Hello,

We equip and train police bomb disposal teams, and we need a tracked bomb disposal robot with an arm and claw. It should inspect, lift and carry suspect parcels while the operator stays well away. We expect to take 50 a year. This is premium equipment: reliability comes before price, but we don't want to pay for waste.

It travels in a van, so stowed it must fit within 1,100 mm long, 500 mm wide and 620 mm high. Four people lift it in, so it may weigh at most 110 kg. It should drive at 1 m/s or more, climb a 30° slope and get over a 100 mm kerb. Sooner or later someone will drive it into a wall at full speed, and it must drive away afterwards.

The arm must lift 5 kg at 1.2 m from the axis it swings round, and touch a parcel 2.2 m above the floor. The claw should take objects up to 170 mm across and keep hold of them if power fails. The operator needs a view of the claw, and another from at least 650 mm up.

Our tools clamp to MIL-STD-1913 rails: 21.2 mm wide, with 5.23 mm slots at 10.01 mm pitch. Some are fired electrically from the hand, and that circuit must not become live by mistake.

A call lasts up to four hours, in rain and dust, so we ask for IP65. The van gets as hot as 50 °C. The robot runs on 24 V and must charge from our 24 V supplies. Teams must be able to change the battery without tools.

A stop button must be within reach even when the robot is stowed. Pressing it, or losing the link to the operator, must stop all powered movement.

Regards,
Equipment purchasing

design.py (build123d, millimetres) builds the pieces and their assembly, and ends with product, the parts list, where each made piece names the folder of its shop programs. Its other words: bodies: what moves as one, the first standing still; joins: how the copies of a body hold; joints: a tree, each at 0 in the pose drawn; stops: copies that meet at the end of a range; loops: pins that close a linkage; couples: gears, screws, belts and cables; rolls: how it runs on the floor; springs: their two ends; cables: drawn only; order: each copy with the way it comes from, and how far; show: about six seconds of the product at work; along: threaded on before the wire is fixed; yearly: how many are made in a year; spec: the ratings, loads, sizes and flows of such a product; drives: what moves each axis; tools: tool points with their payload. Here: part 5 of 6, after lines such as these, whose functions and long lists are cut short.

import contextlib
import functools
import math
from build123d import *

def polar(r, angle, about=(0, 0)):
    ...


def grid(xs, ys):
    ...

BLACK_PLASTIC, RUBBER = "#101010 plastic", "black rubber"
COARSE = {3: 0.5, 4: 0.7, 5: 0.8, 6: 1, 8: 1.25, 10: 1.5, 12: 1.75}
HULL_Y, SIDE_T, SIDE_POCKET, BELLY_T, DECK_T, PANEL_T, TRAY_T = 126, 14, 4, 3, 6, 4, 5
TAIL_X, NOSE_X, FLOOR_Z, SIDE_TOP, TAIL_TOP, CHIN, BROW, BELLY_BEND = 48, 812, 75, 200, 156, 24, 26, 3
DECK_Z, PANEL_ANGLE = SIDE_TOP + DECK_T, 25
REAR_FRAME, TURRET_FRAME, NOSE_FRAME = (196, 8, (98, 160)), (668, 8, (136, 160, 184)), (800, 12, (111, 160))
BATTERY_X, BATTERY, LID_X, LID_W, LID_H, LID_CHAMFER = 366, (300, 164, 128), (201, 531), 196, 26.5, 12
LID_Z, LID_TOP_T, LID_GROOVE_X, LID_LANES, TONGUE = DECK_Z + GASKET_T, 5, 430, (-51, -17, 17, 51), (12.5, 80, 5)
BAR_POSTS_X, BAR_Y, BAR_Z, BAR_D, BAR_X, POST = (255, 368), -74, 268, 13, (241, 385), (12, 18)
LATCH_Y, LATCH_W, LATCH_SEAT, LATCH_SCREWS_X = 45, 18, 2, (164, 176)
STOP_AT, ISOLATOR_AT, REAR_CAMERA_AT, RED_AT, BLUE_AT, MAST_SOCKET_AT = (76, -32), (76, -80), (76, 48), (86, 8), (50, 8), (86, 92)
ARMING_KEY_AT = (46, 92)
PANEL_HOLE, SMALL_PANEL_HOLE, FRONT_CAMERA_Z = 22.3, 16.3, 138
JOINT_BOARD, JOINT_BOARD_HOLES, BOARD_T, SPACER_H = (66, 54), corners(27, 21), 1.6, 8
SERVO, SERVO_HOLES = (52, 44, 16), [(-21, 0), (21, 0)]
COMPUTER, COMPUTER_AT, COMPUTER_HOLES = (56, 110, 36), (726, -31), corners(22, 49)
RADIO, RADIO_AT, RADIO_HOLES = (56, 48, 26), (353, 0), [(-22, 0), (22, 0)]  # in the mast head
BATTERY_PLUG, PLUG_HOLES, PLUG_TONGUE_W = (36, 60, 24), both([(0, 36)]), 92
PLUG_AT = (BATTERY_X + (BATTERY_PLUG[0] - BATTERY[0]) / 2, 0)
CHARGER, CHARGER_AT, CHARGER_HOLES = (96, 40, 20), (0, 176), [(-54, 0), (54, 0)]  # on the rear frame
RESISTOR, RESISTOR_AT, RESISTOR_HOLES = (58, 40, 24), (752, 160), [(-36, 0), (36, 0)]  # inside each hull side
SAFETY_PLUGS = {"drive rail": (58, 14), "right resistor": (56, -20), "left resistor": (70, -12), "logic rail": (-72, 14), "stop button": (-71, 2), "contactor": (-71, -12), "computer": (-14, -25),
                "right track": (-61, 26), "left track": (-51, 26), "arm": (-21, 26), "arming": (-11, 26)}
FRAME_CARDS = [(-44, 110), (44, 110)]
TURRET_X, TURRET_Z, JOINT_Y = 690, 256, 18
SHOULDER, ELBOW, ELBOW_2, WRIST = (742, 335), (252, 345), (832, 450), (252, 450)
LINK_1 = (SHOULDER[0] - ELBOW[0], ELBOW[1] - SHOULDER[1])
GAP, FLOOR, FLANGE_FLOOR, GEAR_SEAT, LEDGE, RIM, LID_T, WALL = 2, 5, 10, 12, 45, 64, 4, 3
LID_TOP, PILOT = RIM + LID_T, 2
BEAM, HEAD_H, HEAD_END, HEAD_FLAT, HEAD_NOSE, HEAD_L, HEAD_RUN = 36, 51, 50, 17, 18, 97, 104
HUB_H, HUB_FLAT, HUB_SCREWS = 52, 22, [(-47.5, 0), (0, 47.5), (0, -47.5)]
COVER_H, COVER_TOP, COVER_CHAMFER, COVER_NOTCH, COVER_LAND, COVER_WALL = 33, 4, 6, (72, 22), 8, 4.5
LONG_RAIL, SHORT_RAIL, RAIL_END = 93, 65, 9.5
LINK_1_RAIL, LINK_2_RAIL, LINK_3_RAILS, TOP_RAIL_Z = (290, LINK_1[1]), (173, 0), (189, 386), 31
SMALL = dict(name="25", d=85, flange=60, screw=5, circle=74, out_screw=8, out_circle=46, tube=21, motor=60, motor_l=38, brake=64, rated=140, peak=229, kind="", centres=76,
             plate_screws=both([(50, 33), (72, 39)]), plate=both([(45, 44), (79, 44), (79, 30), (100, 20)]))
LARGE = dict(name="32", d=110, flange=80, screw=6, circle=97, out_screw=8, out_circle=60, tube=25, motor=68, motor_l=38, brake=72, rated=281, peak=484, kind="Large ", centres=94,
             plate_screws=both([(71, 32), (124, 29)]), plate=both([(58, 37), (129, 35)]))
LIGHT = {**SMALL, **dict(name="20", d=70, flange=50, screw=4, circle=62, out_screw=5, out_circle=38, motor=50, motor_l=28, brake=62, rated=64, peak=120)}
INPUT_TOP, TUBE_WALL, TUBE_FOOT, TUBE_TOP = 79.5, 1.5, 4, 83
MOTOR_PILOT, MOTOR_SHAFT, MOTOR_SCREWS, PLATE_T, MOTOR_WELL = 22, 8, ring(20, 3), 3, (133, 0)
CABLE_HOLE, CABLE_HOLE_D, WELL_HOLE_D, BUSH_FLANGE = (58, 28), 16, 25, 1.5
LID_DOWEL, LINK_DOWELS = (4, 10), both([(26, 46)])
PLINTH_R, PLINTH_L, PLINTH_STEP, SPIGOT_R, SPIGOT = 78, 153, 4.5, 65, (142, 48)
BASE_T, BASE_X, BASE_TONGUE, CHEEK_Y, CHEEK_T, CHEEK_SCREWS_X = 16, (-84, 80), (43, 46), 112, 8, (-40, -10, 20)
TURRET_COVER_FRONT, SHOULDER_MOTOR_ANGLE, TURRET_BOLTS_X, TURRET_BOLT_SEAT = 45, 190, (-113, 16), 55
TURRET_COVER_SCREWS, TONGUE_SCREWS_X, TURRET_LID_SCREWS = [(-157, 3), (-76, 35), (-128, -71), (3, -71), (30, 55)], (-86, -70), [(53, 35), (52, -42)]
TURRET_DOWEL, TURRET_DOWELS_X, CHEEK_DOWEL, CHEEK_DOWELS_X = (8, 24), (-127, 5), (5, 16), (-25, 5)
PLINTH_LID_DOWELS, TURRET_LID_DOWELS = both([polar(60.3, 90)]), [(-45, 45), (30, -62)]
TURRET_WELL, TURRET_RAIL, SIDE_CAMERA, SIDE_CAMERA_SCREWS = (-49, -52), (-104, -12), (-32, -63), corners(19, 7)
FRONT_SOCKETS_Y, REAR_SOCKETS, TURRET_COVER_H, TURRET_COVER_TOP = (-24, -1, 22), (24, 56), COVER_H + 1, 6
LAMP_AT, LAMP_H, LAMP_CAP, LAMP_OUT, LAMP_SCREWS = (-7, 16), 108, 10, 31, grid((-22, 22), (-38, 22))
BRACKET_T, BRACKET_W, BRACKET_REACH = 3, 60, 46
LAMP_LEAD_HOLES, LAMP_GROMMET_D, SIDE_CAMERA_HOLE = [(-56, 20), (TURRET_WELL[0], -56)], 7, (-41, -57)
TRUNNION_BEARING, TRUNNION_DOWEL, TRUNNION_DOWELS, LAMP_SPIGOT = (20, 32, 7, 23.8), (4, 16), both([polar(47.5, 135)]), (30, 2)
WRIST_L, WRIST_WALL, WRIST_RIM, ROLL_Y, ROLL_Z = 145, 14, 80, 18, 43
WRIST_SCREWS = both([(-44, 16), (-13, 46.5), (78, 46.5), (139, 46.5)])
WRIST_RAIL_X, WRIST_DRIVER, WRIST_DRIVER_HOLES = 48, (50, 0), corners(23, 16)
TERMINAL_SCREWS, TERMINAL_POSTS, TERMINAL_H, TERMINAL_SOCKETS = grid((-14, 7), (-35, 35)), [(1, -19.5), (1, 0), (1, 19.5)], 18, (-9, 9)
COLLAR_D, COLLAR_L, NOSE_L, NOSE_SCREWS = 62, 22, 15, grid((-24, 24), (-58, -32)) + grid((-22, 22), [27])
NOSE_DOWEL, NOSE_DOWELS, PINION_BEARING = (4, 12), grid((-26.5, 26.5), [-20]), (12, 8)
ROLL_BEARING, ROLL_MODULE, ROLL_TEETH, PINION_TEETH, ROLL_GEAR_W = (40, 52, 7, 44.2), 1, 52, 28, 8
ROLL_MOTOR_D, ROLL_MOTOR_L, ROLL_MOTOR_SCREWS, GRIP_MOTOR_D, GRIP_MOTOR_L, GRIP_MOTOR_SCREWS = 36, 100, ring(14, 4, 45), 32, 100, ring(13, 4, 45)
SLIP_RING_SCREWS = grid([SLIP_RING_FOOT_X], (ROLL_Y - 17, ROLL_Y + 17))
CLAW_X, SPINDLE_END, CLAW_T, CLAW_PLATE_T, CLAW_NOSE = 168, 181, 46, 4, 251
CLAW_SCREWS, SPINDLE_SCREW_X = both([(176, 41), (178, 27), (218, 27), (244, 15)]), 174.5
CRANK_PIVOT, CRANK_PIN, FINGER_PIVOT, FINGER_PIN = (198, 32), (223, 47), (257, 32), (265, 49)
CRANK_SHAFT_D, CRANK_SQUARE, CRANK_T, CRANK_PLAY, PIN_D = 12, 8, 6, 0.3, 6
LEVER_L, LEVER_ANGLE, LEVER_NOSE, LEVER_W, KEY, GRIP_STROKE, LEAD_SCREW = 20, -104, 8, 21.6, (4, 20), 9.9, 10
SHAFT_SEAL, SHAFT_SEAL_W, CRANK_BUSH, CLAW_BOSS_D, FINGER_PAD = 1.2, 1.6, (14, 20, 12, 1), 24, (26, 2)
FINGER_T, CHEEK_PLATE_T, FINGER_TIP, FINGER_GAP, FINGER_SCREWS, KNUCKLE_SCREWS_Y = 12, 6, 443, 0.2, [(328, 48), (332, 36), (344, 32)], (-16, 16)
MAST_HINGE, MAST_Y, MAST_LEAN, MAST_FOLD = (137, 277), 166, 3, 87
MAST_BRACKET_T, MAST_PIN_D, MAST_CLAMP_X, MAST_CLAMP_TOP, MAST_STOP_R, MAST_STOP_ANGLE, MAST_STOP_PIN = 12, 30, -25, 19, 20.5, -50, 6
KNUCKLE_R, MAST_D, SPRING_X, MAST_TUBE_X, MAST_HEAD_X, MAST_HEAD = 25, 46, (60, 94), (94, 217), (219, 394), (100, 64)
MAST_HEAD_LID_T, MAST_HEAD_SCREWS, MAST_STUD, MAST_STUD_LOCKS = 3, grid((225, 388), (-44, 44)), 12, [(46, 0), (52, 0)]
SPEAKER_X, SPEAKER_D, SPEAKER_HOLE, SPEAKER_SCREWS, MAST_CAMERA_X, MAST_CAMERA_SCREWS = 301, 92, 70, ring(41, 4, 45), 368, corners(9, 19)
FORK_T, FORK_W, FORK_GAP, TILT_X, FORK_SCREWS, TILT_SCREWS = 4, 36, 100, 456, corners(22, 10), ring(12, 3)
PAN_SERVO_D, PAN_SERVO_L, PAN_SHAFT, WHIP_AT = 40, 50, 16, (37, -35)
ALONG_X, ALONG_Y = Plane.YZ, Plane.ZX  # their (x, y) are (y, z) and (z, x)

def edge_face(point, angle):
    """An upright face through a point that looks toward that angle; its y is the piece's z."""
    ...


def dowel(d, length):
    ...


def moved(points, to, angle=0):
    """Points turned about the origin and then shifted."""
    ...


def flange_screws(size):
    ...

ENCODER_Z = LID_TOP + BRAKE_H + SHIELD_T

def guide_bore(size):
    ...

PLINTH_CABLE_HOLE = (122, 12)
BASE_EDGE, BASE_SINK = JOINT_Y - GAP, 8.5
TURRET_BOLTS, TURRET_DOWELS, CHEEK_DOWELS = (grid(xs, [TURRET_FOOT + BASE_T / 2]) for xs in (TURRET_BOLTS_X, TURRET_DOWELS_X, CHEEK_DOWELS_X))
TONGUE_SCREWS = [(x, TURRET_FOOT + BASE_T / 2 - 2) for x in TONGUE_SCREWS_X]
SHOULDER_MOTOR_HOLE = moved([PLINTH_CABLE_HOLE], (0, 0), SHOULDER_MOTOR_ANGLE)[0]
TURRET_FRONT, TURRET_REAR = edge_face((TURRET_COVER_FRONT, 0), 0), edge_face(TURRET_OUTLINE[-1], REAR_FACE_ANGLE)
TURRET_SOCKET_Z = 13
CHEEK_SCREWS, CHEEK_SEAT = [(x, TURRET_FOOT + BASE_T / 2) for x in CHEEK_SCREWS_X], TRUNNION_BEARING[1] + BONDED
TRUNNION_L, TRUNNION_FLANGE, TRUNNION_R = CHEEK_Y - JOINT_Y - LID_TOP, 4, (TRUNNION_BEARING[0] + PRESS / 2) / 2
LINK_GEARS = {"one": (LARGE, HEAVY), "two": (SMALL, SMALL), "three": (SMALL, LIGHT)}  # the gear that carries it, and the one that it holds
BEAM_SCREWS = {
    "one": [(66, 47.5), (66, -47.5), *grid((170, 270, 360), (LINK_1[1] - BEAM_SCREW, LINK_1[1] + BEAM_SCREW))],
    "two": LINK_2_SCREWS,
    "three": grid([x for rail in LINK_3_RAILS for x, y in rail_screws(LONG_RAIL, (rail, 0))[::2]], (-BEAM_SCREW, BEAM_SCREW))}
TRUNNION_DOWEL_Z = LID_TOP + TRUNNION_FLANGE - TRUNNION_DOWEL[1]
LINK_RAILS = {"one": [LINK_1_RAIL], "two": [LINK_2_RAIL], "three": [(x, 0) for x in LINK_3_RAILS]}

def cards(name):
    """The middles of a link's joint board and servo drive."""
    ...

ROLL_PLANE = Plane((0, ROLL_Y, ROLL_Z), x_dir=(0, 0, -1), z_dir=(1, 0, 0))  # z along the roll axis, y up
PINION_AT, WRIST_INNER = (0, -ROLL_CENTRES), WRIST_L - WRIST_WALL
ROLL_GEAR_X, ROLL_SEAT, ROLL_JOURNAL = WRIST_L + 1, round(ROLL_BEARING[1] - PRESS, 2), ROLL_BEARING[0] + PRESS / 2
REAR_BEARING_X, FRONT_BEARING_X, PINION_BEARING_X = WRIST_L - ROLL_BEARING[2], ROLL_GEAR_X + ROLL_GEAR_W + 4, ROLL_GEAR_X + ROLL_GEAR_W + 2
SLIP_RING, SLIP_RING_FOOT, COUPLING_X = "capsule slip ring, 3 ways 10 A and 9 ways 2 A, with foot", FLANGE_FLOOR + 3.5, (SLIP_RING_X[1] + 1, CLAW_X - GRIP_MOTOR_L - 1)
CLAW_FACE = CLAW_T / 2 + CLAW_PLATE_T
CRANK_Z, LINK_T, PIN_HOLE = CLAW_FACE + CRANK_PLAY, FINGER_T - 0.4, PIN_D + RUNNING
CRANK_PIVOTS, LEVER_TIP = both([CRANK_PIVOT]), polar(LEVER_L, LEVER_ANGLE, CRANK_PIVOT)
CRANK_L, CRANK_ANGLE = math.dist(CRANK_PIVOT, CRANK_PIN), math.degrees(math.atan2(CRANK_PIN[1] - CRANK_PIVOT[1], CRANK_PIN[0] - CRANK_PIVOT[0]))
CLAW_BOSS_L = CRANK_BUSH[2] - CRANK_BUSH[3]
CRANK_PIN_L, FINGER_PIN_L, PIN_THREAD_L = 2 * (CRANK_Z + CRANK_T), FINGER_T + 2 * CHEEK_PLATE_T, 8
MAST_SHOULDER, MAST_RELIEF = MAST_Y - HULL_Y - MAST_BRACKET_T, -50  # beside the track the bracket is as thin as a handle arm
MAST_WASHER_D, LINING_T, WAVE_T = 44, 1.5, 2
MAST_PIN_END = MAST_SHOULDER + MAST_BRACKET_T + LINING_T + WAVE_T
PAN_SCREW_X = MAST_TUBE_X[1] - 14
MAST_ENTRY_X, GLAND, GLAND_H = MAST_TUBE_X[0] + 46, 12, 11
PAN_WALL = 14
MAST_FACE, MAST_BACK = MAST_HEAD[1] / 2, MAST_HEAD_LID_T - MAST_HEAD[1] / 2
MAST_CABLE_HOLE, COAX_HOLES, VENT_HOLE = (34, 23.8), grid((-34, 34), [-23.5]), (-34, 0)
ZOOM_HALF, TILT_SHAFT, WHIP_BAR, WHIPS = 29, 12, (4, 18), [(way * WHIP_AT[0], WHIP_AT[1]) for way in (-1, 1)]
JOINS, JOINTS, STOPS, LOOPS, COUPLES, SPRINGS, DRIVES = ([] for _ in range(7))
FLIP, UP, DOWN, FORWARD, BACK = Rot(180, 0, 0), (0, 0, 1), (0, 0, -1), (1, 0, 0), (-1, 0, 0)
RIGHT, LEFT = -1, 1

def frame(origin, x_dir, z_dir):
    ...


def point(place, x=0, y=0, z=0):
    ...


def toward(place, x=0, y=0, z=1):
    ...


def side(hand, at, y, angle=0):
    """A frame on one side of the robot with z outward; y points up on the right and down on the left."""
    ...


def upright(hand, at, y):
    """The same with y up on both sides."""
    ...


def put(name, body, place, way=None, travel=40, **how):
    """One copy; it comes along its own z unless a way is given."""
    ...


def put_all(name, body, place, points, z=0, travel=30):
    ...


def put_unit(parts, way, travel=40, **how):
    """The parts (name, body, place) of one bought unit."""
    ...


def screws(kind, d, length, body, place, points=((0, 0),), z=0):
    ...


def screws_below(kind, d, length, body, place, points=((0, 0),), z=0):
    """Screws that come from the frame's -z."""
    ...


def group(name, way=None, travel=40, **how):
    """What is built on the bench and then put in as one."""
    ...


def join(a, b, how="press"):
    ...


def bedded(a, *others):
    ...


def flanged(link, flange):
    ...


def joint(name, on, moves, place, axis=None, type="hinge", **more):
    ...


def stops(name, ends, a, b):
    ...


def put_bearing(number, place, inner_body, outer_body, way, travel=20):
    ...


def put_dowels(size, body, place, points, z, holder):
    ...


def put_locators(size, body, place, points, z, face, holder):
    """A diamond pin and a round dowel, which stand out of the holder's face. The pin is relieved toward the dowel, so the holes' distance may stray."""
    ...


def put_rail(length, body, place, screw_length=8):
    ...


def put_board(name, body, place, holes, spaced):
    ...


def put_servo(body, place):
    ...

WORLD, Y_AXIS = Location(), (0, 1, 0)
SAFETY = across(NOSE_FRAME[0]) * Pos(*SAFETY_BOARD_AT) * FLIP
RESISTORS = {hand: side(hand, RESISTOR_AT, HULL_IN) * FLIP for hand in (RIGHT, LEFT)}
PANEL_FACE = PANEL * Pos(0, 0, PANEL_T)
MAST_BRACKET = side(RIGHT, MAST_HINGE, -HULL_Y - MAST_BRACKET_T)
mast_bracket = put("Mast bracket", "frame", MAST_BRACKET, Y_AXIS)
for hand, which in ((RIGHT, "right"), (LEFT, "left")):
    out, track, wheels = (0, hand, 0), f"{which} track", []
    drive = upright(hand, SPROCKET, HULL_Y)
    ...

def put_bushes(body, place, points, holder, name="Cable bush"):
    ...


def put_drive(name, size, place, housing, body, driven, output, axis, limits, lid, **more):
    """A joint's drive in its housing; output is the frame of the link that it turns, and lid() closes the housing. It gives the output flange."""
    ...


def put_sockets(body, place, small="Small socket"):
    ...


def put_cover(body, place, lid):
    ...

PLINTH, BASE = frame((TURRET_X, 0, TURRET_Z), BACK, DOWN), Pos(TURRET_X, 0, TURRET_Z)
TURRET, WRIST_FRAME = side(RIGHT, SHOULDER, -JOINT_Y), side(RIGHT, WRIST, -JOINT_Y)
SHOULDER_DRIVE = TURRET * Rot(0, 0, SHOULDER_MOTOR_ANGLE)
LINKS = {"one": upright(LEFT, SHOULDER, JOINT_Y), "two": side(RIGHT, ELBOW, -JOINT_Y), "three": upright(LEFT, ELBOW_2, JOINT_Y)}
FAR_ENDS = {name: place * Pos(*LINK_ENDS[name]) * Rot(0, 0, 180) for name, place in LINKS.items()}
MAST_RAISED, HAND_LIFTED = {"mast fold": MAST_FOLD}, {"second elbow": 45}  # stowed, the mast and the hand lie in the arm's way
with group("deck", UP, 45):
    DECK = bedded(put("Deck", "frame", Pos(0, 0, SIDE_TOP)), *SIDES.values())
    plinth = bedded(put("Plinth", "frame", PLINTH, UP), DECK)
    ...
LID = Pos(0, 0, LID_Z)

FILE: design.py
with group("battery lid", turn={"at": [TURRET_X - PLINTH_L, 0, LID_Z + TONGUE[2]], "axis": list(Y_AXIS), "angle": 1}, path=[[-8, 0, 0], [0, 0, 40]]):
    battery_lid = put("Battery lid", "frame", LID)
    posts = [bedded(put("Bar post", "frame", frame((x - POST[0] / 2, BAR_Y, LID_Z + LID_H), Y_AXIS, FORWARD), UP), battery_lid) for x in BAR_POSTS_X]
    screws_below("Cap", 5, 16, "frame", LID, [(x, BAR_Y) for x in BAR_POSTS_X], LID_H - LID_TOP_T)
    bar = put("Carry bar", "frame", frame((BAR_X[0], BAR_Y, BAR_Z), Y_AXIS, FORWARD), travel=150)
    for post in posts:
        join(bar, post, "glue")
    for x in (BATTERY_X - 80, BATTERY_X + 80):
        join(put("Battery pad", "frame", Pos(x, 14, FLOOR_Z + BATTERY[2]), DOWN), battery_lid, "glue")
for y in (-LATCH_Y, LATCH_Y):
    put("Latch", "frame", Pos(0, y, DECK_Z))
screws("Button", 4, 8, "frame", WORLD, grid(LATCH_SCREWS_X, (-LATCH_Y, LATCH_Y)), DECK_Z + 3)


def close_shoulder():
    put_locators(LID_DOWEL, "turret", TURRET, TURRET_LID_DOWELS, LID_TOP - LID_DOWEL[1], RIM, shoulder_housing)
    lid = bedded(put("Shoulder lid", "turret", TURRET * Pos(0, 0, RIM)), shoulder_housing, turret_base)
    put_bushes("turret", TURRET * Pos(0, 0, LID_TOP), [SHOULDER_MOTOR_HOLE], lid)
    put_bushes("turret", TURRET * Pos(0, 0, LID_TOP), [TURRET_WELL], lid, "Large cable bush")
    screws("Button", 4, 12, "turret", TURRET, TURRET_LID_SCREWS, LID_TOP)


turret_base = flanged(put("Turret base", "turret", BASE), flexspline)
screws("Cap", 8, 20, "turret", BASE, flange_screws(LARGE), GAP + BASE_T - BASE_SINK)
put_locators(TURRET_DOWEL, "turret", TURRET, TURRET_DOWELS, GAP - TURRET_DOWEL[1] / 2, GAP, turret_base)
shoulder_housing = bedded(put("Shoulder housing", "turret", TURRET, travel=70), turret_base)
join(put("Lamp grommet", "turret", TURRET * Pos(*LAMP_LEAD_HOLES[1], GAP) * FLIP, travel=10), shoulder_housing)
screws("Cap", 8, 70, "turret", TURRET, TURRET_BOLTS, TURRET_BOLT_SEAT)
flexspline = put_drive("shoulder", LARGE, SHOULDER_DRIVE, shoulder_housing, "turret", "link one", LINKS["one"], Y_AXIS, [0, 190], close_shoulder)
TURRET_COVER = TURRET * Pos(0, 0, LID_TOP)
TURRET_FACE = TURRET_COVER * Pos(0, 0, TURRET_COVER_H)
shoulder_cover = bedded(put("Shoulder cover", "turret", TURRET_COVER), "Shoulder lid-1")
join(put("Lamp grommet", "turret", TURRET_FACE * Pos(*LAMP_LEAD_HOLES[0]), travel=10), shoulder_cover)
screws("Button", 4, 45, "turret", TURRET_FACE, TURRET_COVER_SCREWS + TONGUE_SCREWS)
put_all("Small socket", "turret", TURRET_COVER * TURRET_FRONT.location, [(y, TURRET_SOCKET_Z) for y in FRONT_SOCKETS_Y], travel=12)
put_all("Small socket", "turret", TURRET_COVER * TURRET_REAR.location, [(s, TURRET_SOCKET_Z) for s in REAR_SOCKETS], travel=12)
put_rail(SHORT_RAIL, "turret", TURRET_FACE * Pos(*TURRET_RAIL), 10)
bedded(put("Side camera", "turret", TURRET_FACE * Pos(*SIDE_CAMERA)), shoulder_cover)
screws("Button", 3, 8, "turret", TURRET_FACE * Pos(*SIDE_CAMERA), SIDE_CAMERA_SCREWS, 3.5)

for name, next_joint, driven, output, axis, limits in (("one", "elbow", "link two", LINKS["two"], (0, -1, 0), [0, 180]), ("two", "second elbow", "link three", LINKS["three"], Y_AXIS, [0, 270]),
                                                       ("three", "wrist", "wrist", WRIST_FRAME, (0, -1, 0), [0, 300])):
    body, place, (size, held), (board, servo) = f"link {name}", LINKS[name], LINK_GEARS[name], cards(name)
    channel, lid = flanged(put(f"Link {name}", body, place, travel=15), flexspline), f"Link {name} lid-1"
    put_bushes(body, place * Pos(0, 0, FLANGE_FLOOR), [(0, 0)], channel)
    screws("Cap", size["out_screw"], 20, body, place, flange_screws(size), FLANGE_FLOOR)
    put_board("Joint board", body, place * Pos(*board, GEAR_SEAT), JOINT_BOARD_HOLES, False)
    put_servo(body, place * Pos(*servo, GEAR_SEAT))

    def close_link():
        put_locators(LID_DOWEL, body, FAR_ENDS[name], LINK_DOWELS, LID_TOP - LID_DOWEL[1], RIM, channel)
        put_bushes(body, FAR_ENDS[name] * Pos(0, 0, LID_TOP), [CABLE_HOLE], bedded(put(f"Link {name} lid", body, place * Pos(0, 0, RIM)), channel))
        screws("Button", 4, 12, body, place, BEAM_SCREWS[name], LID_TOP)

    flexspline = put_drive(next_joint, held, FAR_ENDS[name], channel, body, driven, output, axis, limits, close_link, **({"after": HAND_LIFTED} if driven == "wrist" else {}))
    put_cover(body, FAR_ENDS[name], lid)
    for at in LINK_RAILS[name]:
        put_rail(LONG_RAIL, body, place * Pos(*at, LID_TOP))
    if name == "one":
        put_dowels(TRUNNION_DOWEL, body, place, TRUNNION_DOWELS, TRUNNION_DOWEL_Z, channel)
        trunnion = bedded(put("Trunnion", body, place * Pos(0, 0, LID_TOP)), lid)
        screws("Button", 4, 16, body, place, HUB_SCREWS, LID_TOP + TRUNNION_FLANGE)
        inner, outer = put_bearing(6804, place * Pos(0, 0, LID_TOP + TRUNNION_L), body, "turret", Y_AXIS)
        CHEEK = side(RIGHT, SHOULDER, -CHEEK_Y - CHEEK_T)
        join(inner, trunnion)
        put_locators(CHEEK_DOWEL, "turret", CHEEK * FLIP, [(x, -y) for x, y in CHEEK_DOWELS], -CHEEK_DOWEL[1], -CHEEK_T, turret_base)
        join(outer, put("Turret cheek", "turret", CHEEK, Y_AXIS), "glue")  # a slip fit: the ring finds the axis, and retaining compound cures round it
        screws_below("Button", 6, 20, "turret", CHEEK, CHEEK_SCREWS)
    else:
        put_cover(body, place, lid)
        put_sockets(body, place)
for x in LINK_3_RAILS:
    put_rail(LONG_RAIL, "link three", LINKS["three"] * frame((x, BEAM, TOP_RAIL_Z), FORWARD, Y_AXIS), 10)

LAMPS = {}
for hand, y in ((RIGHT, LID_TOP + TURRET_COVER_H - JOINT_Y), (LEFT, CHEEK_Y + CHEEK_T)):
    bracket = upright(hand, moved([LAMP_AT], SHOULDER)[0], y)
    put("Lamp bracket", "turret", bracket)
    screws("Button", 5, 8, "turret", bracket, LAMP_SCREWS, BRACKET_T)
    lamp = LAMPS[hand] = Pos(*point(bracket, 0, 0, BRACKET_T + LAMP_OUT))
    put_unit([("Lamp case", "turret", lamp), *[("Lamp cap", "turret", lamp * way * Pos(0, 0, LAMP_H / 2 - LAMP_CAP)) for way in (WORLD, FLIP)]], (0, hand, 0), 50)
    for way in (WORLD, FLIP):
        screws("Hex", 6, 12, "turret", lamp * way, z=LAMP_H / 2 + BRACKET_T)

# ---- Wrist and claw
ROLL, CLAW, OUTWARD = WRIST_FRAME * ROLL_PLANE.location, WRIST_FRAME * Pos(0, ROLL_Y, ROLL_Z), (0, -1, 0)
ROLL_MOTOR_FRAME, MESH, HALVES = ROLL * Pos(*PINION_AT, WRIST_INNER), Rot(0, 0, 180 / PINION_TEETH), {"upper": CLAW, "lower": CLAW * FLIP}
WRIST_RAIL = WRIST_FRAME * frame((WRIST_RAIL_X, HEAD_H, ROLL_Z), FORWARD, Y_AXIS)


def put_pins(name, length, body, half, points):
    put_all(name, body, half, points, travel=length + 4)
    screws("Button", 4, 6, body, half, points, length / 2)
    screws_below("Button", 4, 6, body, half, points, -length / 2)

def put_finger(which, half):
    crank, rod, finger = f"{which} crank", f"{which} push rod", f"{which} finger"
    for way in (WORLD, FLIP):
        hub = half * Pos(*CRANK_PIVOT) * Rot(0, 0, CRANK_ANGLE) * way * Pos(0, 0, CRANK_Z)
        put("Crank", crank, hub)
        put("Crank washer", crank, hub * Pos(0, 0, CRANK_T))
        screws("Button", 4, 10, crank, hub, z=CRANK_T + 1.5)
    put("Push rod", rod, half * Pos(*CRANK_PIN) * Rot(0, 0, math.degrees(math.atan2(FINGER_PIN[1] - CRANK_PIN[1], FINGER_PIN[0] - CRANK_PIN[0]))), toward(half, 0, 1, 0))
    put_pins("Crank pin", CRANK_PIN_L, crank, half, [CRANK_PIN])
    with group(finger, FORWARD, 30):
        tip = put("Finger tip", finger, half * Pos(0, 0, -FINGER_T / 2))
        join(put("Finger pad", finger, half * frame((FINGER_TIP - FINGER_PAD[0] / 2, FINGER_GAP + FINGER_PAD[1], 0), FORWARD, (0, -1, 0)), travel=10), tip, "glue")
        put("Finger cheek", finger, half * Pos(0, 0, FINGER_T / 2))
        put("Finger cheek", finger, half * Pos(0, 0, -FINGER_T / 2 - CHEEK_PLATE_T), toward(half, 0, 0, -1))
        screws("Button", 4, 10, finger, half, FINGER_SCREWS, FINGER_T / 2 + CHEEK_PLATE_T)
        screws_below("Button", 4, 10, finger, half, FINGER_SCREWS, -FINGER_T / 2 - CHEEK_PLATE_T)
    put_pins("Finger pin", FINGER_PIN_L, finger, half, [FINGER_PIVOT, FINGER_PIN])
    joint(crank, "claw", crank, half * Pos(*CRANK_PIVOT))
    joint(rod, crank, rod, half * Pos(*CRANK_PIN))
    joint(finger, "claw", finger, half * Pos(*FINGER_PIVOT))
    LOOPS.append({"between": ["crosshead", crank], "type": "slot", "at": point(half, *LEVER_TIP), "axis": toward(half), "along": toward(half, 0, 1, 0)})
    LOOPS.append({"between": [rod, finger], "at": point(half, *FINGER_PIN), "axis": toward(half)})


joint("claw roll", "wrist", "claw", ROLL * Pos(0, 0, WRIST_L), after={**HAND_LIFTED, "wrist": 90})
with group("hand", OUTWARD, 110):
    wrist_housing = put("Wrist housing", "wrist", WRIST_FRAME)
    put_bushes("wrist", WRIST_FRAME * Pos(0, 0, FLANGE_FLOOR), [(0, 0)], wrist_housing)
    roll_motor = put_unit([("Roll motor", "wrist", ROLL_MOTOR_FRAME), ("Roll shaft", "roll pinion", ROLL_MOTOR_FRAME * MESH)], None, path=[[-35, 0, 0], [0, -70, 0]])
    screws("Cap", 3, 16, "wrist", ROLL_MOTOR_FRAME, ROLL_MOTOR_SCREWS, WRIST_WALL - 4)
    rear_bearing = put_bearing(6808, ROLL * Pos(0, 0, REAR_BEARING_X), "claw", "wrist", FORWARD)
    pinion = put("Roll pinion", "roll pinion", ROLL * Pos(*PINION_AT, ROLL_GEAR_X) * MESH)
    with group("spindle", FORWARD, 105):
        spindle = put("Roll spindle", "claw", ROLL)
        grip_motor = put_unit([("Grip motor", "claw", ROLL * Pos(0, 0, CLAW_X)), ("Grip screw", "lead screw", ROLL * Pos(0, 0, CLAW_X))], BACK, 90)
        screws("Cap", 3, 12, "claw", ROLL, GRIP_MOTOR_SCREWS, SPINDLE_END - 6)
        coupling = put("Slip ring coupling", "claw", ROLL, BACK, 12)
        front_bearing = put_bearing(6808, ROLL * Pos(0, 0, FRONT_BEARING_X), "claw", "wrist", FORWARD, 60)
    put_locators(NOSE_DOWEL, "wrist", ROLL, NOSE_DOWELS, WRIST_L - NOSE_DOWEL[1] / 2, WRIST_L, wrist_housing)
    with group("wrist nose", FORWARD, 75):
        nose = bedded(put("Wrist nose", "wrist", ROLL * Pos(0, 0, WRIST_L)), wrist_housing)
        join(put("Pinion bearing", "wrist", ROLL * Pos(*PINION_AT, PINION_BEARING_X), BACK, 22), nose)
    screws("Cap", 4, 25, "wrist", ROLL, NOSE_SCREWS, WRIST_L + NOSE_L)
    _, slip_rotor = put_unit([("Slip ring case", "wrist", WRIST_FRAME), ("Slip ring rotor", "claw", ROLL)], None, path=[[-7, 0, 0], [0, -80, 0]])
    screws("Cap", 3, 8, "wrist", WRIST_FRAME, SLIP_RING_SCREWS, SLIP_RING_FOOT)
    wrist_rail = put_rail(SHORT_RAIL, "wrist", WRIST_RAIL)
    join(put("Claw camera", "wrist", WRIST_RAIL, FORWARD, 90), wrist_rail, "clamp")
    with group("claw", FORWARD, 50):
        claw_body = put("Claw body", "claw", CLAW)
        crosshead = put("Crosshead", "crosshead", CLAW * Pos(LEVER_TIP[0], 0))
        for which, half in HALVES.items():
            shaft_frame = half * Pos(*CRANK_PIVOT) * Rot(0, 0, LEVER_ANGLE)
            with group(f"{which} crank shaft", OUTWARD, 60):
                shaft = put("Crank shaft", f"{which} crank", shaft_frame)
                put("Key", f"{which} crank", shaft_frame, toward(shaft_frame, 1, 0, 0))
                join(put("Claw lever", f"{which} crank", shaft_frame, travel=50), shaft)  # a light drive fit: the key carries the torque, the bushes' flanges locate it
        for which, half in HALVES.items():
            with group(f"{which} claw plate", toward(half)):
                claw_plate, inside = bedded(put("Claw plate", "claw", half * Pos(0, 0, CLAW_T / 2)), claw_body), half * Pos(0, 0, CLAW_T / 2) * FLIP
                put_all("Shaft seal", "claw", inside, CRANK_PIVOTS, -SHAFT_SEAL_W / 2, 15)
                for bush in put_all("Crank bush", "claw", inside, CRANK_PIVOTS, CLAW_BOSS_L, 15):
                    join(bush, claw_plate)
            screws("Button", 3, 10, "claw", half, CLAW_SCREWS, CLAW_FACE)
        put("Knuckle bar", "claw", CLAW, FORWARD)
        screws("Cap", 5, 25, "claw", CLAW * ALONG_X.location, [(y, 0) for y in KNUCKLE_SCREWS_Y], 2 * FINGER_PIVOT[0] - CLAW_NOSE)
        for which, half in HALVES.items():
            put_finger(which, half)
    for half in HALVES.values():
        screws("Button", 5, 14, "claw", half, [(SPINDLE_SCREW_X, 0)], CLAW_FACE)
screws("Cap", LIGHT["out_screw"], 16, "wrist", WRIST_FRAME, flange_screws(LIGHT), FLANGE_FLOOR)
flanged(wrist_housing, flexspline)
bedded(claw_body, spindle)
for (inner, outer), housing in ((rear_bearing, wrist_housing), (front_bearing, nose)):
    join(inner, spindle)
    join(outer, housing)
join(pinion, roll_motor[1], "glue")  # retaining compound; the key carries the torque
join(coupling, grip_motor[0])
join(coupling, slip_rotor)
joint("roll pinion", "wrist", "roll pinion", ROLL_MOTOR_FRAME)
joint("grip", "claw", "crosshead", CLAW * Pos(LEVER_TIP[0], 0), FORWARD, "slide", range=[0, GRIP_STROKE], after=HAND_LIFTED)
joint("lead screw", "claw", "lead screw", ROLL * Pos(0, 0, CLAW_X))
COUPLES.append({"follows": "roll pinion", "drive": "claw roll", "ratio": -ROLL_TEETH / PINION_TEETH, "between": [pinion, spindle]})
COUPLES.append({"follows": "lead screw", "drive": "grip", "ratio": -360 / COARSE[LEAD_SCREW], "between": [grip_motor[1], crosshead]})
DRIVES += [{"joint": "claw roll", "by": roll_motor, "rated": 14, "peak": 21, "speed": 45, "brake": True}, {"joint": "grip", "by": grip_motor, "rated": 3200, "peak": 4500, "speed": 1.6}]

WRIST_FACE = WRIST_FRAME * Pos(0, 0, WRIST_RIM + LID_T)
with group("wrist lid", OUTWARD):
    wrist_lid = bedded(put("Wrist lid", "wrist", WRIST_FRAME * Pos(0, 0, WRIST_RIM)), wrist_housing)
    put("Claw driver", "wrist", WRIST_FRAME * Pos(*WRIST_DRIVER, WRIST_RIM - 11), Y_AXIS)
    screws("Button", 4, 10, "wrist", WRIST_FACE * Pos(*WRIST_DRIVER), WRIST_DRIVER_HOLES)
    bedded(put("Terminal block", "wrist", WRIST_FACE), wrist_lid)
    screws("Button", 4, 8, "wrist", WRIST_FACE, TERMINAL_SCREWS, 4)
    put_all("Binding post", "wrist", WRIST_FACE, TERMINAL_POSTS, TERMINAL_H)
    put_all("Firing socket", "wrist", WRIST_FACE * edge_face((-12, 0), 180).location, [(y, 11) for y in TERMINAL_SOCKETS])
screws("Button", 4, 12, "wrist", WRIST_FACE, WRIST_SCREWS)
put_sockets("wrist", WRIST_FRAME, "Camera socket")

# ---- Mast
MAST = side(RIGHT, MAST_HINGE, -MAST_Y, MAST_LEAN)
MAST_UP = MAST * frame((0, 0, 0), DOWN, FORWARD)
FORK, ZOOM = MAST * frame((MAST_HEAD_X[1], 0, 0), Y_AXIS, FORWARD), MAST * Pos(TILT_X, 0)
TILT = ZOOM * frame((0, 0, 0), FORWARD, Y_AXIS)
with group("mast", Y_AXIS):
    knuckle = put("Mast knuckle", "mast", MAST)
    mast_pin = put(dowel(MAST_STOP_PIN, 14), "mast", MAST * Pos(*polar(MAST_STOP_R, MAST_STOP_ANGLE), MAST_SHOULDER - 9))
    join(mast_pin, knuckle)
    put("Mast shock mount", "mast", MAST_UP)
    screws("Set", 3, 16, "mast", MAST, MAST_STUD_LOCKS, MAST_STUD / 2 + 16)
    put("Mast tube", "mast", MAST_UP)
    put("Cable gland", "mast", MAST * Pos(MAST_ENTRY_X, 0, -MAST_D / 2) * FLIP, travel=12)
    pan_servo = put_unit([("Pan servo case", "mast", MAST_UP), ("Pan servo shaft", "mast head", MAST_UP)], toward(MAST_UP), 55)
    for angle in (0, 180):
        screws("Button", 4, 8, "mast", MAST_UP * edge_face((0, 0), angle).location, [(0, PAN_SCREW_X)], MAST_D / 2)
    mast_head = put("Mast head", "mast head", MAST, toward(MAST_UP))
    put_all("Small gland", "mast head", FORK, [MAST_CABLE_HOLE], travel=16)
    put_all("Coax gland", "mast head", FORK, COAX_HOLES, travel=16)
    put("Vent", "mast head", MAST * ALONG_X.location * Pos(*VENT_HOLE, MAST_HEAD_X[0]) * FLIP, travel=10)
    screws_below("Set", 5, 8, "mast head", MAST, [(MAST_HEAD_X[0] + PAN_WALL / 2 + 1, 0)], 1 - PAN_SHAFT / 2 - 8)
    bedded(put("Loudspeaker", "mast head", MAST * Pos(SPEAKER_X, 0, MAST_FACE)), mast_head)
    screws_below("Button", 3, 8, "mast head", MAST * Pos(SPEAKER_X, 0), SPEAKER_SCREWS, MAST_FACE - 4)
    bedded(put("Mast camera", "mast head", MAST * Pos(MAST_CAMERA_X, 0, MAST_FACE)), mast_head)
    screws("Button", 3, 8, "mast head", MAST * Pos(MAST_CAMERA_X, 0), MAST_CAMERA_SCREWS, MAST_FACE + 4)
    with group("mast head lid", Y_AXIS):
        bedded(put("Mast head lid", "mast head", MAST * Pos(0, 0, -MAST_FACE)), mast_head)
        put("Radio", "mast head", MAST * Pos(*RADIO_AT, MAST_BACK))
        screws_below("Button", 4, 8, "mast head", MAST * Pos(*RADIO_AT), RADIO_HOLES, -MAST_FACE)
    screws_below("Button", 4, 10, "mast head", MAST, MAST_HEAD_SCREWS, -MAST_FACE)
    put("Camera fork", "mast head", FORK)
    screws("Button", 4, 12, "mast head", FORK, FORK_SCREWS, FORK_T)
    with group("zoom camera", toward(FORK), 60):
        zoom_camera = put("Zoom camera", "camera", ZOOM)
        tilt_servo = put_unit([("Tilt servo case", "mast head", TILT), ("Tilt servo shaft", "camera", TILT)], toward(TILT))
        join(tilt_servo[1], zoom_camera, "glue")  # retaining compound; the flat carries the torque
        for at in WHIPS:
            put("Antenna socket", "camera", ZOOM * ALONG_X.location * Pos(*at, WHIP_BAR[0]), toward(ZOOM, -1, 0, 0), 25)
        put_all("Whip antenna", "camera", ZOOM * ALONG_X.location, WHIPS, WHIP_BAR[1])
    screws("Button", 3, 10, "mast head", TILT, TILT_SCREWS, FORK_GAP / 2 + FORK_T)
    put("Shoulder screw 6x5", "camera", TILT * FLIP * Pos(0, 0, FORK_GAP / 2 - 0.5))
put("Mast lining", "mast", MAST * Pos(0, 0, MAST_SHOULDER + MAST_BRACKET_T), travel=10)
put("Mast spring washer", "mast", MAST * Pos(0, 0, MAST_PIN_END - WAVE_T), travel=10)
put("Mast washer", "mast", MAST * Pos(0, 0, MAST_PIN_END), travel=10)
screws("Button", 8, 16, "mast", MAST, z=MAST_PIN_END + 3)
put("Clamp lever", "frame", Pos(*point(MAST_BRACKET, MAST_CLAMP_X, MAST_CLAMP_TOP, MAST_BRACKET_T / 2)))
joint("mast fold", "frame", "mast", MAST * Pos(0, 0, MAST_SHOULDER), range=[0, MAST_FOLD], holds_by=[mast_bracket, knuckle])
stops("mast fold", (0, MAST_FOLD), mast_pin, mast_bracket)
joint("pan", "mast", "mast head", MAST_UP * Pos(0, 0, MAST_HEAD_X[0]), range=[-180, 180], after=MAST_RAISED)
joint("tilt", "mast head", "camera", TILT, range=[-30, 90], after=MAST_RAISED)
DRIVES += [{"joint": "pan", "by": pan_servo, "rated": 3, "peak": 6, "speed": 60}, {"joint": "tilt", "by": tilt_servo, "rated": 1.5, "peak": 3, "speed": 60}]

# ---- Wiring
# Rails
#   Battery 25.2 V (29.4 full), 45 Ah, 100 A, 200 A for 10 s: battery - fixed plug - main fuse 100 A - isolator, on 16 mm2; its minus runs beside it to the power board.
#   Charge line, 12 A: socket - charger - charge fuse 20 A - the battery's side of the isolator, on 2.5 mm2. It charges with the isolator off and then reaches nothing else; the socket is never live.
#     With a flat or failed battery, a mains unit or a spare pack on the socket gives the 12 A that open the brakes and move the arm off the battery's lid.
#   Drive rail 24 V, 92 A (195 A peak): isolator - contactor - power board, which fuses each track at 60 A, the turret and shoulder at 40 A, the arm's trunk at 40 A, the mast's servos at 5 A
#     and the safety board's chopper at 25 A. Above 31 V the chopper puts the two braking resistors across the rail (580 W), whether the contactor is shut or open.
#   Logic rail 24 V, 6 A: isolator - logic fuse 10 A - power board, where it has four fused branches: a 12 V converter for the computer and its cameras (24 of 60 W),
#     a second one for the arm's cameras and small sockets (60 W among them), the mast's radio, cameras and loudspeaker (30 W), and the safety board. Each joint board makes 5 V for its encoder.
#   Firing rail 24 V, floating, 10 A pulses: drive rail - fuse - isolating converter - capacitor - arming relay on the power board. It is shorted until the enable line is live,
#     the arming key is turned and the computer arms it; the claw driver's relays then fire.
# Stop circuit, on the safety board
#   The run relay holds itself through the stop button's first contact and a watchdog, which the computer feeds only while the console answers and the console's own stop is out.
#   Only a reset pulse from the console pulls it in again, and only if the contactor's mirror contact shows it open; freeing the button starts nothing.
#   The run relay charges the drive rail through 3.3 ohm, and the contactor closes once the rail is up (about 80 A of inrush).
#     Floodlights and large sockets take nothing meanwhile: each joint board's 24 V output is off until the computer, through that joint's servo drive, switches it on.
#   It also feeds the enable line, through the button's second contact. Without that line the drives give no torque, every brake closes and the arming relay drops, even if the contactor has welded.
# Commands: the computer's three CAN lines go to the track controllers; to the turret's, the shoulder's and, in the trunk, the links' joint boards and the claw driver; and up the mast.
#   Each joint board passes CAN and the enable line to its servo drive, and CAN to its sockets. The drives limit their currents to what the gears' torques take.
#   The trunk is a bundle of loose, fine-stranded cores with thin ETFE insulation in a braided sleeve, so that each bends and twists by itself:
#     2 x 4 mm2, 12 V on 2 x 0.75 mm2, enable, CAN and two video pairs, and the firing pair in an earthed screen and a jacket of its own.
#   The firing pair has in-line plugs and touches no joint board. In the wrist the trunk forks to the claw driver and the two sockets.
#   A bundle of cores is drawn as one cable, and its plugs and ties are left out
# Consumer                                      Driver or input                             Cable
#   track motors, 21 A (60 A peak)              track controllers in the finned plates      6 mm2 from the power board, CAN from the computer, enable from the safety board; 3 x 6 mm2 and Hall leads to the motor
#   track brakes                                the controllers' brake outputs              2 x 0.5 mm2
#   turret and shoulder motors, 9 A (16 A)      servo drives on the turret frame, 20 A      3 x 1.5 mm2 and Hall leads; the shoulder's through the turret's cable tube
#   elbow motors, 4.5 A (7.5 A); wrist 3.5 (6.5)  a servo drive in each link, 20 A          the trunk, through every cable tube, from joint board to joint board
#   joint brakes and encoders                   the joint boards' brake switch and 5 V      8 x 0.25 mm2, through the lids' cable holes
#   roll and grip motors, 2 A (5 A)             claw driver under the wrist lid             8 x 0.34 mm2; the grip's phases by the slip ring's 10 A ways
#   roll brake                                  the claw driver's brake output              2 x 0.25 mm2
#   firing posts and sockets                    the claw driver's relays                    2 x 0.75 mm2
#   floodlights, 1 A each                       the shoulder's joint board, 24 V, 10 A      2 x 0.5 mm2 and CAN in the turret's harness
#   large sockets, 24 V 10 A among them         the nearest joint board, 24 V, 10 A         2 x 1 mm2, CAN and the second video pair; the wrist's in the trunk from link three's board
#   small sockets                               the nearest joint board, 12 V, 5 A          2 x 0.75 mm2
#   claw camera                                 link three's joint board, 12 V, 5 A         12 V, CAN and the first video pair, by the trunk's fork and the camera socket
#   front, rear and side cameras, tether        computer                                    their own leads; the side camera's is bound into the turret's harness
#   stop button, contactor, braking resistors   safety board                                4 x 0.75 mm2; coil and mirror contact on 4 x 0.5 mm2; 2 x 1.5 mm2 each
#   pan and tilt servos                         computer, by CAN                            drive rail and CAN in the mast cable from its socket, through the pan servo's hollow shaft
#   radio, mast cameras, loudspeaker            computer, by Ethernet and audio             logic rail and three pairs in the mast cable
#   whips                                       the radio, in the mast head                 a lead of 50 ohm coax each
CABLES = []
MOTOR_RED, SIGNAL_GREY = "#b8322a plastic", "#8a8d90 plastic"


def way(body, place, *points):
    """Points (x, y, z) of a cable in a frame; three more numbers give its direction there."""
    return [(body, Vector(*point(place, *p[:3])), Vector(*toward(place, *p[3:])) if p[3:] else None) for p in points]


def cable(d, finish, *ways):
    stations, through = [station for part in ways for station in part], []
    for k, (body, at, heading) in enumerate(stations):
        runs = [(b[1] - a[1]).normalized() for a, b in zip(stations[max(k - 1, 0):k + 1], stations[max(k, 1):k + 2])]
        heading = (heading or sum(runs, Vector())).normalized()
        through.append([body, [round(v, 1) for v in at], [round(v, 3) for v in heading]])
    CABLES.append({"d": d, "finish": finish, "through": through})


def hull(*points):
    return way("frame", WORLD, *points)


def behind_panel(at, depth, leaving=True):
    return way("frame", PANEL_FACE, (*at, -depth, 0, 0, -1 if leaving else 1))


def past_battery(y, z, forward=True):
    """Through the rear frame's window and along the battery's side, under the track controller."""
    points = [(200, y, z + 32), (270, y, z, 1, 0, 0), (524, y, z, 1, 0, 0)]
    return hull(*(points if forward else [(*p[:3], *[-v for v in p[3:]]) for p in points[::-1]]))


BOARD_TOP = FLOOR_Z + TRAY_T + SPACER_H + BOARD_T
CARD_BACK, CARD_FRONT = TURRET_FRAME[0] - SPACER_H - BOARD_T, TURRET_FRAME[0] + TURRET_FRAME[1] + SERVO[2]
PLUG_BACK, SAFETY_TOP = PLUG_AT[0] - BATTERY_PLUG[0] / 2, SPACER_H + BOARD_T


def to_safety(plug):
    return way("frame", SAFETY, *[(*SAFETY_PLUGS[plug], SAFETY_TOP + z, 0, 0, -1) for z in (12, 0)])


cable(7, MOTOR_RED, hull((PLUG_BACK, -2, 96, -1, 0, 0), (186, -2, 96, -1, 0, 0), (164, 20, 96, 0, 1, 0)))
cable(7, MOTOR_RED, hull((158, 56, 106, 0, 0, 1), (158, 16, 146, 0, -1, 0), (152, -56, 146, -0.3, -1, 0)), behind_panel(ISOLATOR_AT, 26, False))
cable(7, MOTOR_RED, behind_panel((ISOLATOR_AT[0] - 4, ISOLATOR_AT[1]), 26), hull((142, -78, 128), (152, -66, 116, 0, 1, 0)))
cable(7, MOTOR_RED, hull((176, -66, 118, 0, -1, 0.2)), past_battery(-90, 96), hull((550, -80, BOARD_TOP + 16), (562, -64, BOARD_TOP, 0, 0, -1)))
cable(7, RUBBER, hull((PLUG_BACK, 12, 98, -1, 0, 0), (198, 12, 100), (174, 38, 120), (176, 76, 128)), past_battery(90, 96), hull((550, 80, BOARD_TOP + 16), (562, 64, BOARD_TOP, 0, 0, -1)))
cable(4, MOTOR_RED, behind_panel((ISOLATOR_AT[0] + 4, ISOLATOR_AT[1]), 26), hull((150, -94, 136), (160, -96, 102, 0, 0, -1)))
cable(4, MOTOR_RED, hull((176, -96, 102, 0, 0, 1)), past_battery(-100, 92), hull((572, -92, BOARD_TOP + 18), (584, -78, BOARD_TOP, 0, 0, -1)))
cable(4, SIGNAL_GREY, behind_panel(STOP_AT, 26), hull((144, -50, 152), (176, -92, 142)), past_battery(-100, 100), hull((640, -100, 116), (672, -98, 118, 1, 0, 0), (730, -92, 128)), to_safety("stop button"))
cable(4, SIGNAL_GREY, hull((164, -40, 132, 0, 0, 1), (172, -70, 150)), past_battery(-100, 108), hull((640, -100, 122), (672, -96, 124, 1, 0, 0), (730, -80, 142)), to_safety("contactor"))
CHARGER_FACE = REAR_FRAME[0] - CHARGER[2]
for aside, finish in ((3, MOTOR_RED), (-3, RUBBER)):
    cable(3.5, finish, behind_panel((RED_AT[0], RED_AT[1] + aside), 16), hull((150, RED_AT[1] + aside, 166, 1, 0, 0), (CHARGER_FACE, RED_AT[1] + aside, 168, 1, 0, 0)))
cable(3.5, MOTOR_RED, hull((CHARGER_FACE, 36, 168, -1, 0, 0), (156, 62, 150), (160, 92, 102, 0, 0, -1)))
cable(3.5, MOTOR_RED, hull((176, 92, 102, 0, 0, 1), (172, 76, 120, 0, -1, 0), (166, 60, 106, 0, 0, -1)))
cable(3.5, RUBBER, hull((CHARGER_FACE, -12, 166, -1, 0, 0), (164, -12, 150, 0, 0, -1), (172, -14, 112), (196, -14, 99, 1, 0, 0), (PLUG_BACK, -14, 99, 1, 0, 0)))
cable(6, MOTOR_RED, hull((617, -61, BOARD_TOP, 0, 0, 1), (630, -66, 140), (668, -70, 162, 1, 0, 0), (720, -30, 150), (750, 40, 130)), to_safety("drive rail"))
cable(4, MOTOR_RED, hull((600, -78, BOARD_TOP, 0, 0, 1), (620, -80, 146), (668, -78, 168, 1, 0, 0), (730, -74, 136)), to_safety("logic rail"))
cable(3, SIGNAL_GREY, hull((617, 80, BOARD_TOP, 0, 0, 1), (636, 74, 140), (668, 60, 152, 1, 0, 0), (720, 30, 136), (752, -16, 126)), to_safety("arming"))
cable(4, SIGNAL_GREY, hull((740, -16, 116, 0, 0, 1), (748, -16, 150)), to_safety("computer"))
cable(2.5, SIGNAL_GREY, hull((CARD_BACK, FRAME_CARDS[0][0] + 17, FRAME_CARDS[0][1] - 22, -1, 0, 0), (644, -18, 102), (644, -8, 128), (668, -22, 150, 1, 0, 0), (750, -21, 130)), to_safety("arm"))
for hand, which in ((RIGHT, "right"), (LEFT, "left")):
    cable(2.5, SIGNAL_GREY, hull((536, hand * 106, 157, 1, 0, 0), (590, hand * 98, 157), (668, hand * 76, 151, 1, 0, 0), (750, hand * 10 - 56, 128)), to_safety(f"{which} track"))
    cable(4, MOTOR_RED, way("frame", RESISTORS[hand], (-4, 0, RESISTOR[2], 0, 0, 1), (-2, 0, RESISTOR[2] + 8, 0.3, 0, 1)), to_safety(f"{which} resistor"))
cable(3, SIGNAL_GREY, behind_panel(ARMING_KEY_AT, 16), hull((130, 102, 146), (168, 102, 148)), past_battery(94, 113), hull((596, 92, BOARD_TOP + 28), (612, 65, BOARD_TOP, 0, 0, -1)))
cable(3, SIGNAL_GREY, hull((704, 14, 116, 0, 0, 1), (696, 56, 142), (668, 66, 146, -1, 0, 0), (623, 65, BOARD_TOP, 0, 0, -1)))
for k, (at, y, z) in enumerate(((REAR_CAMERA_AT, 100, 108), (BLUE_AT, 100, 100), (MAST_SOCKET_AT, 100, 92))):
    cable(4.5, SIGNAL_GREY, behind_panel(at, 16), hull((148, 0.4 * at[1] + 50, 152 - 3 * k)), past_battery(y, z), hull((640, 100, 128), (672, 96 - 5 * (k - 1), 119 + 3 * (k % 2), 1, 0, 0), (700, 60, 134), (730, 6 - 10 * k, 116, 0, 0, -1)))
for hand in (RIGHT, LEFT):
    cable(8, MOTOR_RED, hull((618, hand * 44, BOARD_TOP, 0, 0, 1), (600, hand * 80, 140), (536, hand * 106, 146, -1, 0, 0)))
    cable(3.5, SIGNAL_GREY, hull((712, COMPUTER_AT[1] + hand * 42, 116, 0, 0, 1), (698, hand * 72, 148), (668, hand * 76, 156, -1, 0, 0), (590, hand * 98, 162), (536, hand * 106, 162, -1, 0, 0)))
    cable(8, RUBBER, hull((435, hand * 106, 140, -1, 0, 0), (330, hand * 91, 146), (200, hand * 90, 145, -1, 0, 0), (160, hand * 92, 128), (127, hand * 84, 115, -1, 0, 0)))
    cable(3, SIGNAL_GREY, hull((435, hand * 106, 160, -1, 0, 0), (300, hand * 88, 158), (212, hand * 86, 146), (186, hand * 76, 140), (148, hand * 20, 136), (126, hand * 16, 118, -1, 0, -0.3)))
cable(5, MOTOR_RED, hull((614, -78, BOARD_TOP, 0, 0, 1), (634, -72, 134), (668, -58, 154, 1, 0, 0), (716, -54, 138), (730, -50, 116, 0, 0, -1)))
cable(4, MOTOR_RED, behind_panel((MAST_SOCKET_AT[0], MAST_SOCKET_AT[1] - 4), 16), hull((160, 84, 146)), past_battery(90, 105), hull((580, 70, BOARD_TOP + 30), (612, 16, BOARD_TOP + 30), (617, 0, BOARD_TOP, 0, 0, -1)))
cable(3, MOTOR_RED, behind_panel((MAST_SOCKET_AT[0] + 4, MAST_SOCKET_AT[1]), 16), hull((164, 86, 152)), past_battery(87, 112), hull((584, 60, BOARD_TOP + 36), (612, -8, BOARD_TOP + 36), (617, -30, BOARD_TOP, 0, 0, -1)))
cable(4, SIGNAL_GREY, hull((799, 0, FRONT_CAMERA_Z, -1, 0, 0), (784, 0, FRONT_CAMERA_Z, -1, 0, 0), (760, -20, 138), (746, -40, 116, 0, 0, -1)))
for y, z in FRAME_CARDS:
    cable(5, MOTOR_RED, hull((617, 15, BOARD_TOP, 0, 0, 1), (614, 15, z + 4, 0, 0, 1), (CARD_BACK - 26, y + 14, z + 21.5, 1, 0, 0), (CARD_BACK, y + 14, z + 21.5, 1, 0, 0)))
    cable(4, SIGNAL_GREY, hull((CARD_BACK, y - 3, z - 12, -1, 0, 0), (640, y - 26, z + 4), (650, y - 26, z + 32), (670, y - 8, 148, 1, 0, 0), (CARD_FRONT - 8, y, z + 22, 0, 0, -1)))

# The arm's CAN and video go from the computer through both boards on the turret frame into the trunk, which its 12 V and the firing pair join.
TRUNK_START = hull((650, 0, 146, 1, 0, 0.2))
on_card = lambda k, dy, way: hull((CARD_BACK, FRAME_CARDS[k][0] - dy, FRAME_CARDS[k][1] - 22, way, 0, 0))
cable(4.5, SIGNAL_GREY, hull((706, -24, 116, 0, 0, 1), (694, -26, 142), (668, -16, 146, -1, 0, 0), (640, -14, 122), (641, -26, 98)), on_card(0, -10, 1))
cable(4.5, SIGNAL_GREY, on_card(0, 10, -1), hull((641, 0, 96, 0, 1, 0)), on_card(1, -10, 1))

cable(4.5, SIGNAL_GREY, on_card(1, 10, -1), hull((640, 22, 100), (634, 6, 128)), TRUNK_START)
cable(4, MOTOR_RED, hull((617, 30, BOARD_TOP, 0, 0, 1), (626, 60, 120), (CARD_BACK, FRAME_CARDS[1][0] + 27, FRAME_CARDS[1][1] + 2, 1, 0, 0)))
cable(4, MOTOR_RED, hull((CARD_BACK, FRAME_CARDS[1][0] + 17.5, FRAME_CARDS[1][1] + 2, -1, 0, 0), (634, 34, 116), (632, 6, 136)), TRUNK_START)
cable(4, MOTOR_RED, hull((586, 78, BOARD_TOP, 0, 0, 1), (600, 50, 134), (630, 6, 143)), TRUNK_START)

TRUNK, BRAKE_TOP, THROUGH_LID = 8, ENCODER_Z + 2, (RIM + LID_TOP + BUSH_FLANGE) / 2
TRUNK_BEND, ACROSS_TUBE, ACROSS_SHOULDER = 3 * TRUNK, LID_TOP + COVER_H - COVER_TOP - TRUNK / 2 - 0.2, LID_TOP + TURRET_COVER_H - TURRET_COVER_TOP - TRUNK / 2 - 0.2


def into_tube(body, place, angle, size=SMALL, height=ACROSS_TUBE):
    """From under a cover's roof on that side, in a quarter circle of three diameters' radius over the guide's mouth, to the middle of the tube."""
    centre = (TRUNK_BEND + (TRUNK - guide_bore(size)) / 2 + 0.1, height - TRUNK_BEND)
    arc = [(polar(TRUNK_BEND, a, centre), polar(1, a + 90)) for a in (90, 135, 180)]
    return way(body, place, *[(*polar(r, angle), z, *polar(outward, angle), up) for (r, z), (outward, up) in arc], (0, 0, GEAR_SEAT + 16, 0, 0, -1))


def out_of_flange(body, place, angle):
    """The tube takes up the twist; the cable leaves it inside the next link, toward that side."""
    return way(body, place, (0, 0, FLANGE_FLOOR, 0, 0, 1), (*polar(24, angle), 34, *polar(1, angle), 0))


def up_turret(angle):
    """From the hull through the turret's tube and the shoulder housing's well to the shoulder cover; four cables run there, each toward its angle."""
    x, y = polar(5.5, angle)
    well = (TURRET_WELL[0] + x, TURRET_WELL[1] + y)
    return hull((TURRET_X + x, y, TURRET_Z - TUBE_TOP, 0, 0, 1)) + way("turret", BASE, (x, y, 10, 0, 0, 1)) + way("turret", TURRET, (*well, 42, 0, 0, 1), (*well, LID_TOP, 0, 0, 1))


def to_motor(body, place, *before):
    """Down the well at the end of a large motor's plate, and into the motor's side."""
    return way(body, place, *before, (MOTOR_WELL[0] + 2, 0, LEDGE, 0, 0, -1), (LARGE["centres"] + LARGE["motor"] / 2, 0, 26, -1, 0, -1))


CARD_Y, CARD_Z = FRAME_CARDS[0]
FORK_OFF = way("turret", TURRET, (-60, -51, 84))
cable(6, RUBBER, hull((CARD_FRONT, CARD_Y, CARD_Z + 10, 1, 0, 1), (676, -20, 156, -1, 0.4, 0), (584, 8, 158)), to_motor("frame", PLINTH, (*PLINTH_CABLE_HOLE, LID_TOP, 0.3, -0.3, -1)))
cable(3.5, SIGNAL_GREY, hull((CARD_BACK, CARD_Y - 27, CARD_Z, -1, 0, 0), (640, -72, 126), (640, -40, 156)), way("frame", PLINTH, (31, -8, BRAKE_TOP, -1, 0, -0.3)))
cable(6, RUBBER, hull((CARD_FRONT, -CARD_Y, CARD_Z + 10, 1, 0, 0.5), (702, 16, 146)), up_turret(240),
      way("turret", TURRET, (-76, -54, 87), (-104, -42, 87), (*SHOULDER_MOTOR_HOLE, LID_TOP, -0.3, 0.3, -1)), to_motor("turret", SHOULDER_DRIVE))
cable(8, SIGNAL_GREY, hull((CARD_BACK, -CARD_Y - 12, CARD_Z - 4, -1, 0, 0.5), (640, 22, 132), (670, 12, 147, 1, 0, 0)), up_turret(120), FORK_OFF)
cable(TRUNK, RUBBER, hull((617, -15, BOARD_TOP, 0, 0, 1)), TRUNK_START, up_turret(0), way("turret", TURRET, (*polar(42, 228), ACROSS_SHOULDER, 1, 1, 0)), into_tube("turret", TURRET, 228, LARGE, ACROSS_SHOULDER),
      out_of_flange("link one", LINKS["one"], 0), way("link one", LINKS["one"], (160, LINK_1[1], 34), (cards("one")[0][0] - 20, LINK_1[1], GEAR_SEAT + BOARD_T, 0.3, 0, -1)))
cable(3.5, SIGNAL_GREY, FORK_OFF, way("turret", TURRET, (-52, -26, 82), (-31, -8, BRAKE_TOP, 1, 0.3, 0)))
cable(3, SIGNAL_GREY, hull((720, 4, 116, 0, 0, 1), (704, 8, 146)), up_turret(120), way("turret", TURRET, (*SIDE_CAMERA_HOLE, LID_TOP + TURRET_COVER_H, 0, 0, 1)))
cable(4, RUBBER, FORK_OFF, way("turret", TURRET, (-58, 0, 80), (*LAMP_LEAD_HOLES[0], LID_TOP + TURRET_COVER_H, 0, 0, 1)), way("turret", LAMPS[RIGHT], (-35, 0, 4, 1, 0, 0)))
cable(4, RUBBER, FORK_OFF, way("turret", TURRET, (*LAMP_LEAD_HOLES[1], LID_TOP, 0, 0, -1), (*LAMP_LEAD_HOLES[1], 0, 0, 0, -1), (-57, -56, -72, 0, 0, -1), (-60, -44, -102)), way("turret", LAMPS[LEFT], (-35, 0, -24, 1, 0, 0)))
for y in FRONT_SOCKETS_Y:
    cable(3, SIGNAL_GREY, FORK_OFF, way("turret", TURRET, (0, -42, 82), (34, min(y, -20), 90), (TURRET_COVER_FRONT - 6, y, LID_TOP + TURRET_SOCKET_Z, 1, 0, 0)))
for s in REAR_SOCKETS:
    cable(3, SIGNAL_GREY, FORK_OFF, way("turret", TURRET, (-110, -24, 86)), way("turret", TURRET_COVER * TURRET_REAR.location, (s, TURRET_SOCKET_Z, -6, 0, 0, 1)))

CRANK_WAY = [(262, 8, 40), (337, 36, 44), (420, 68, 50)]
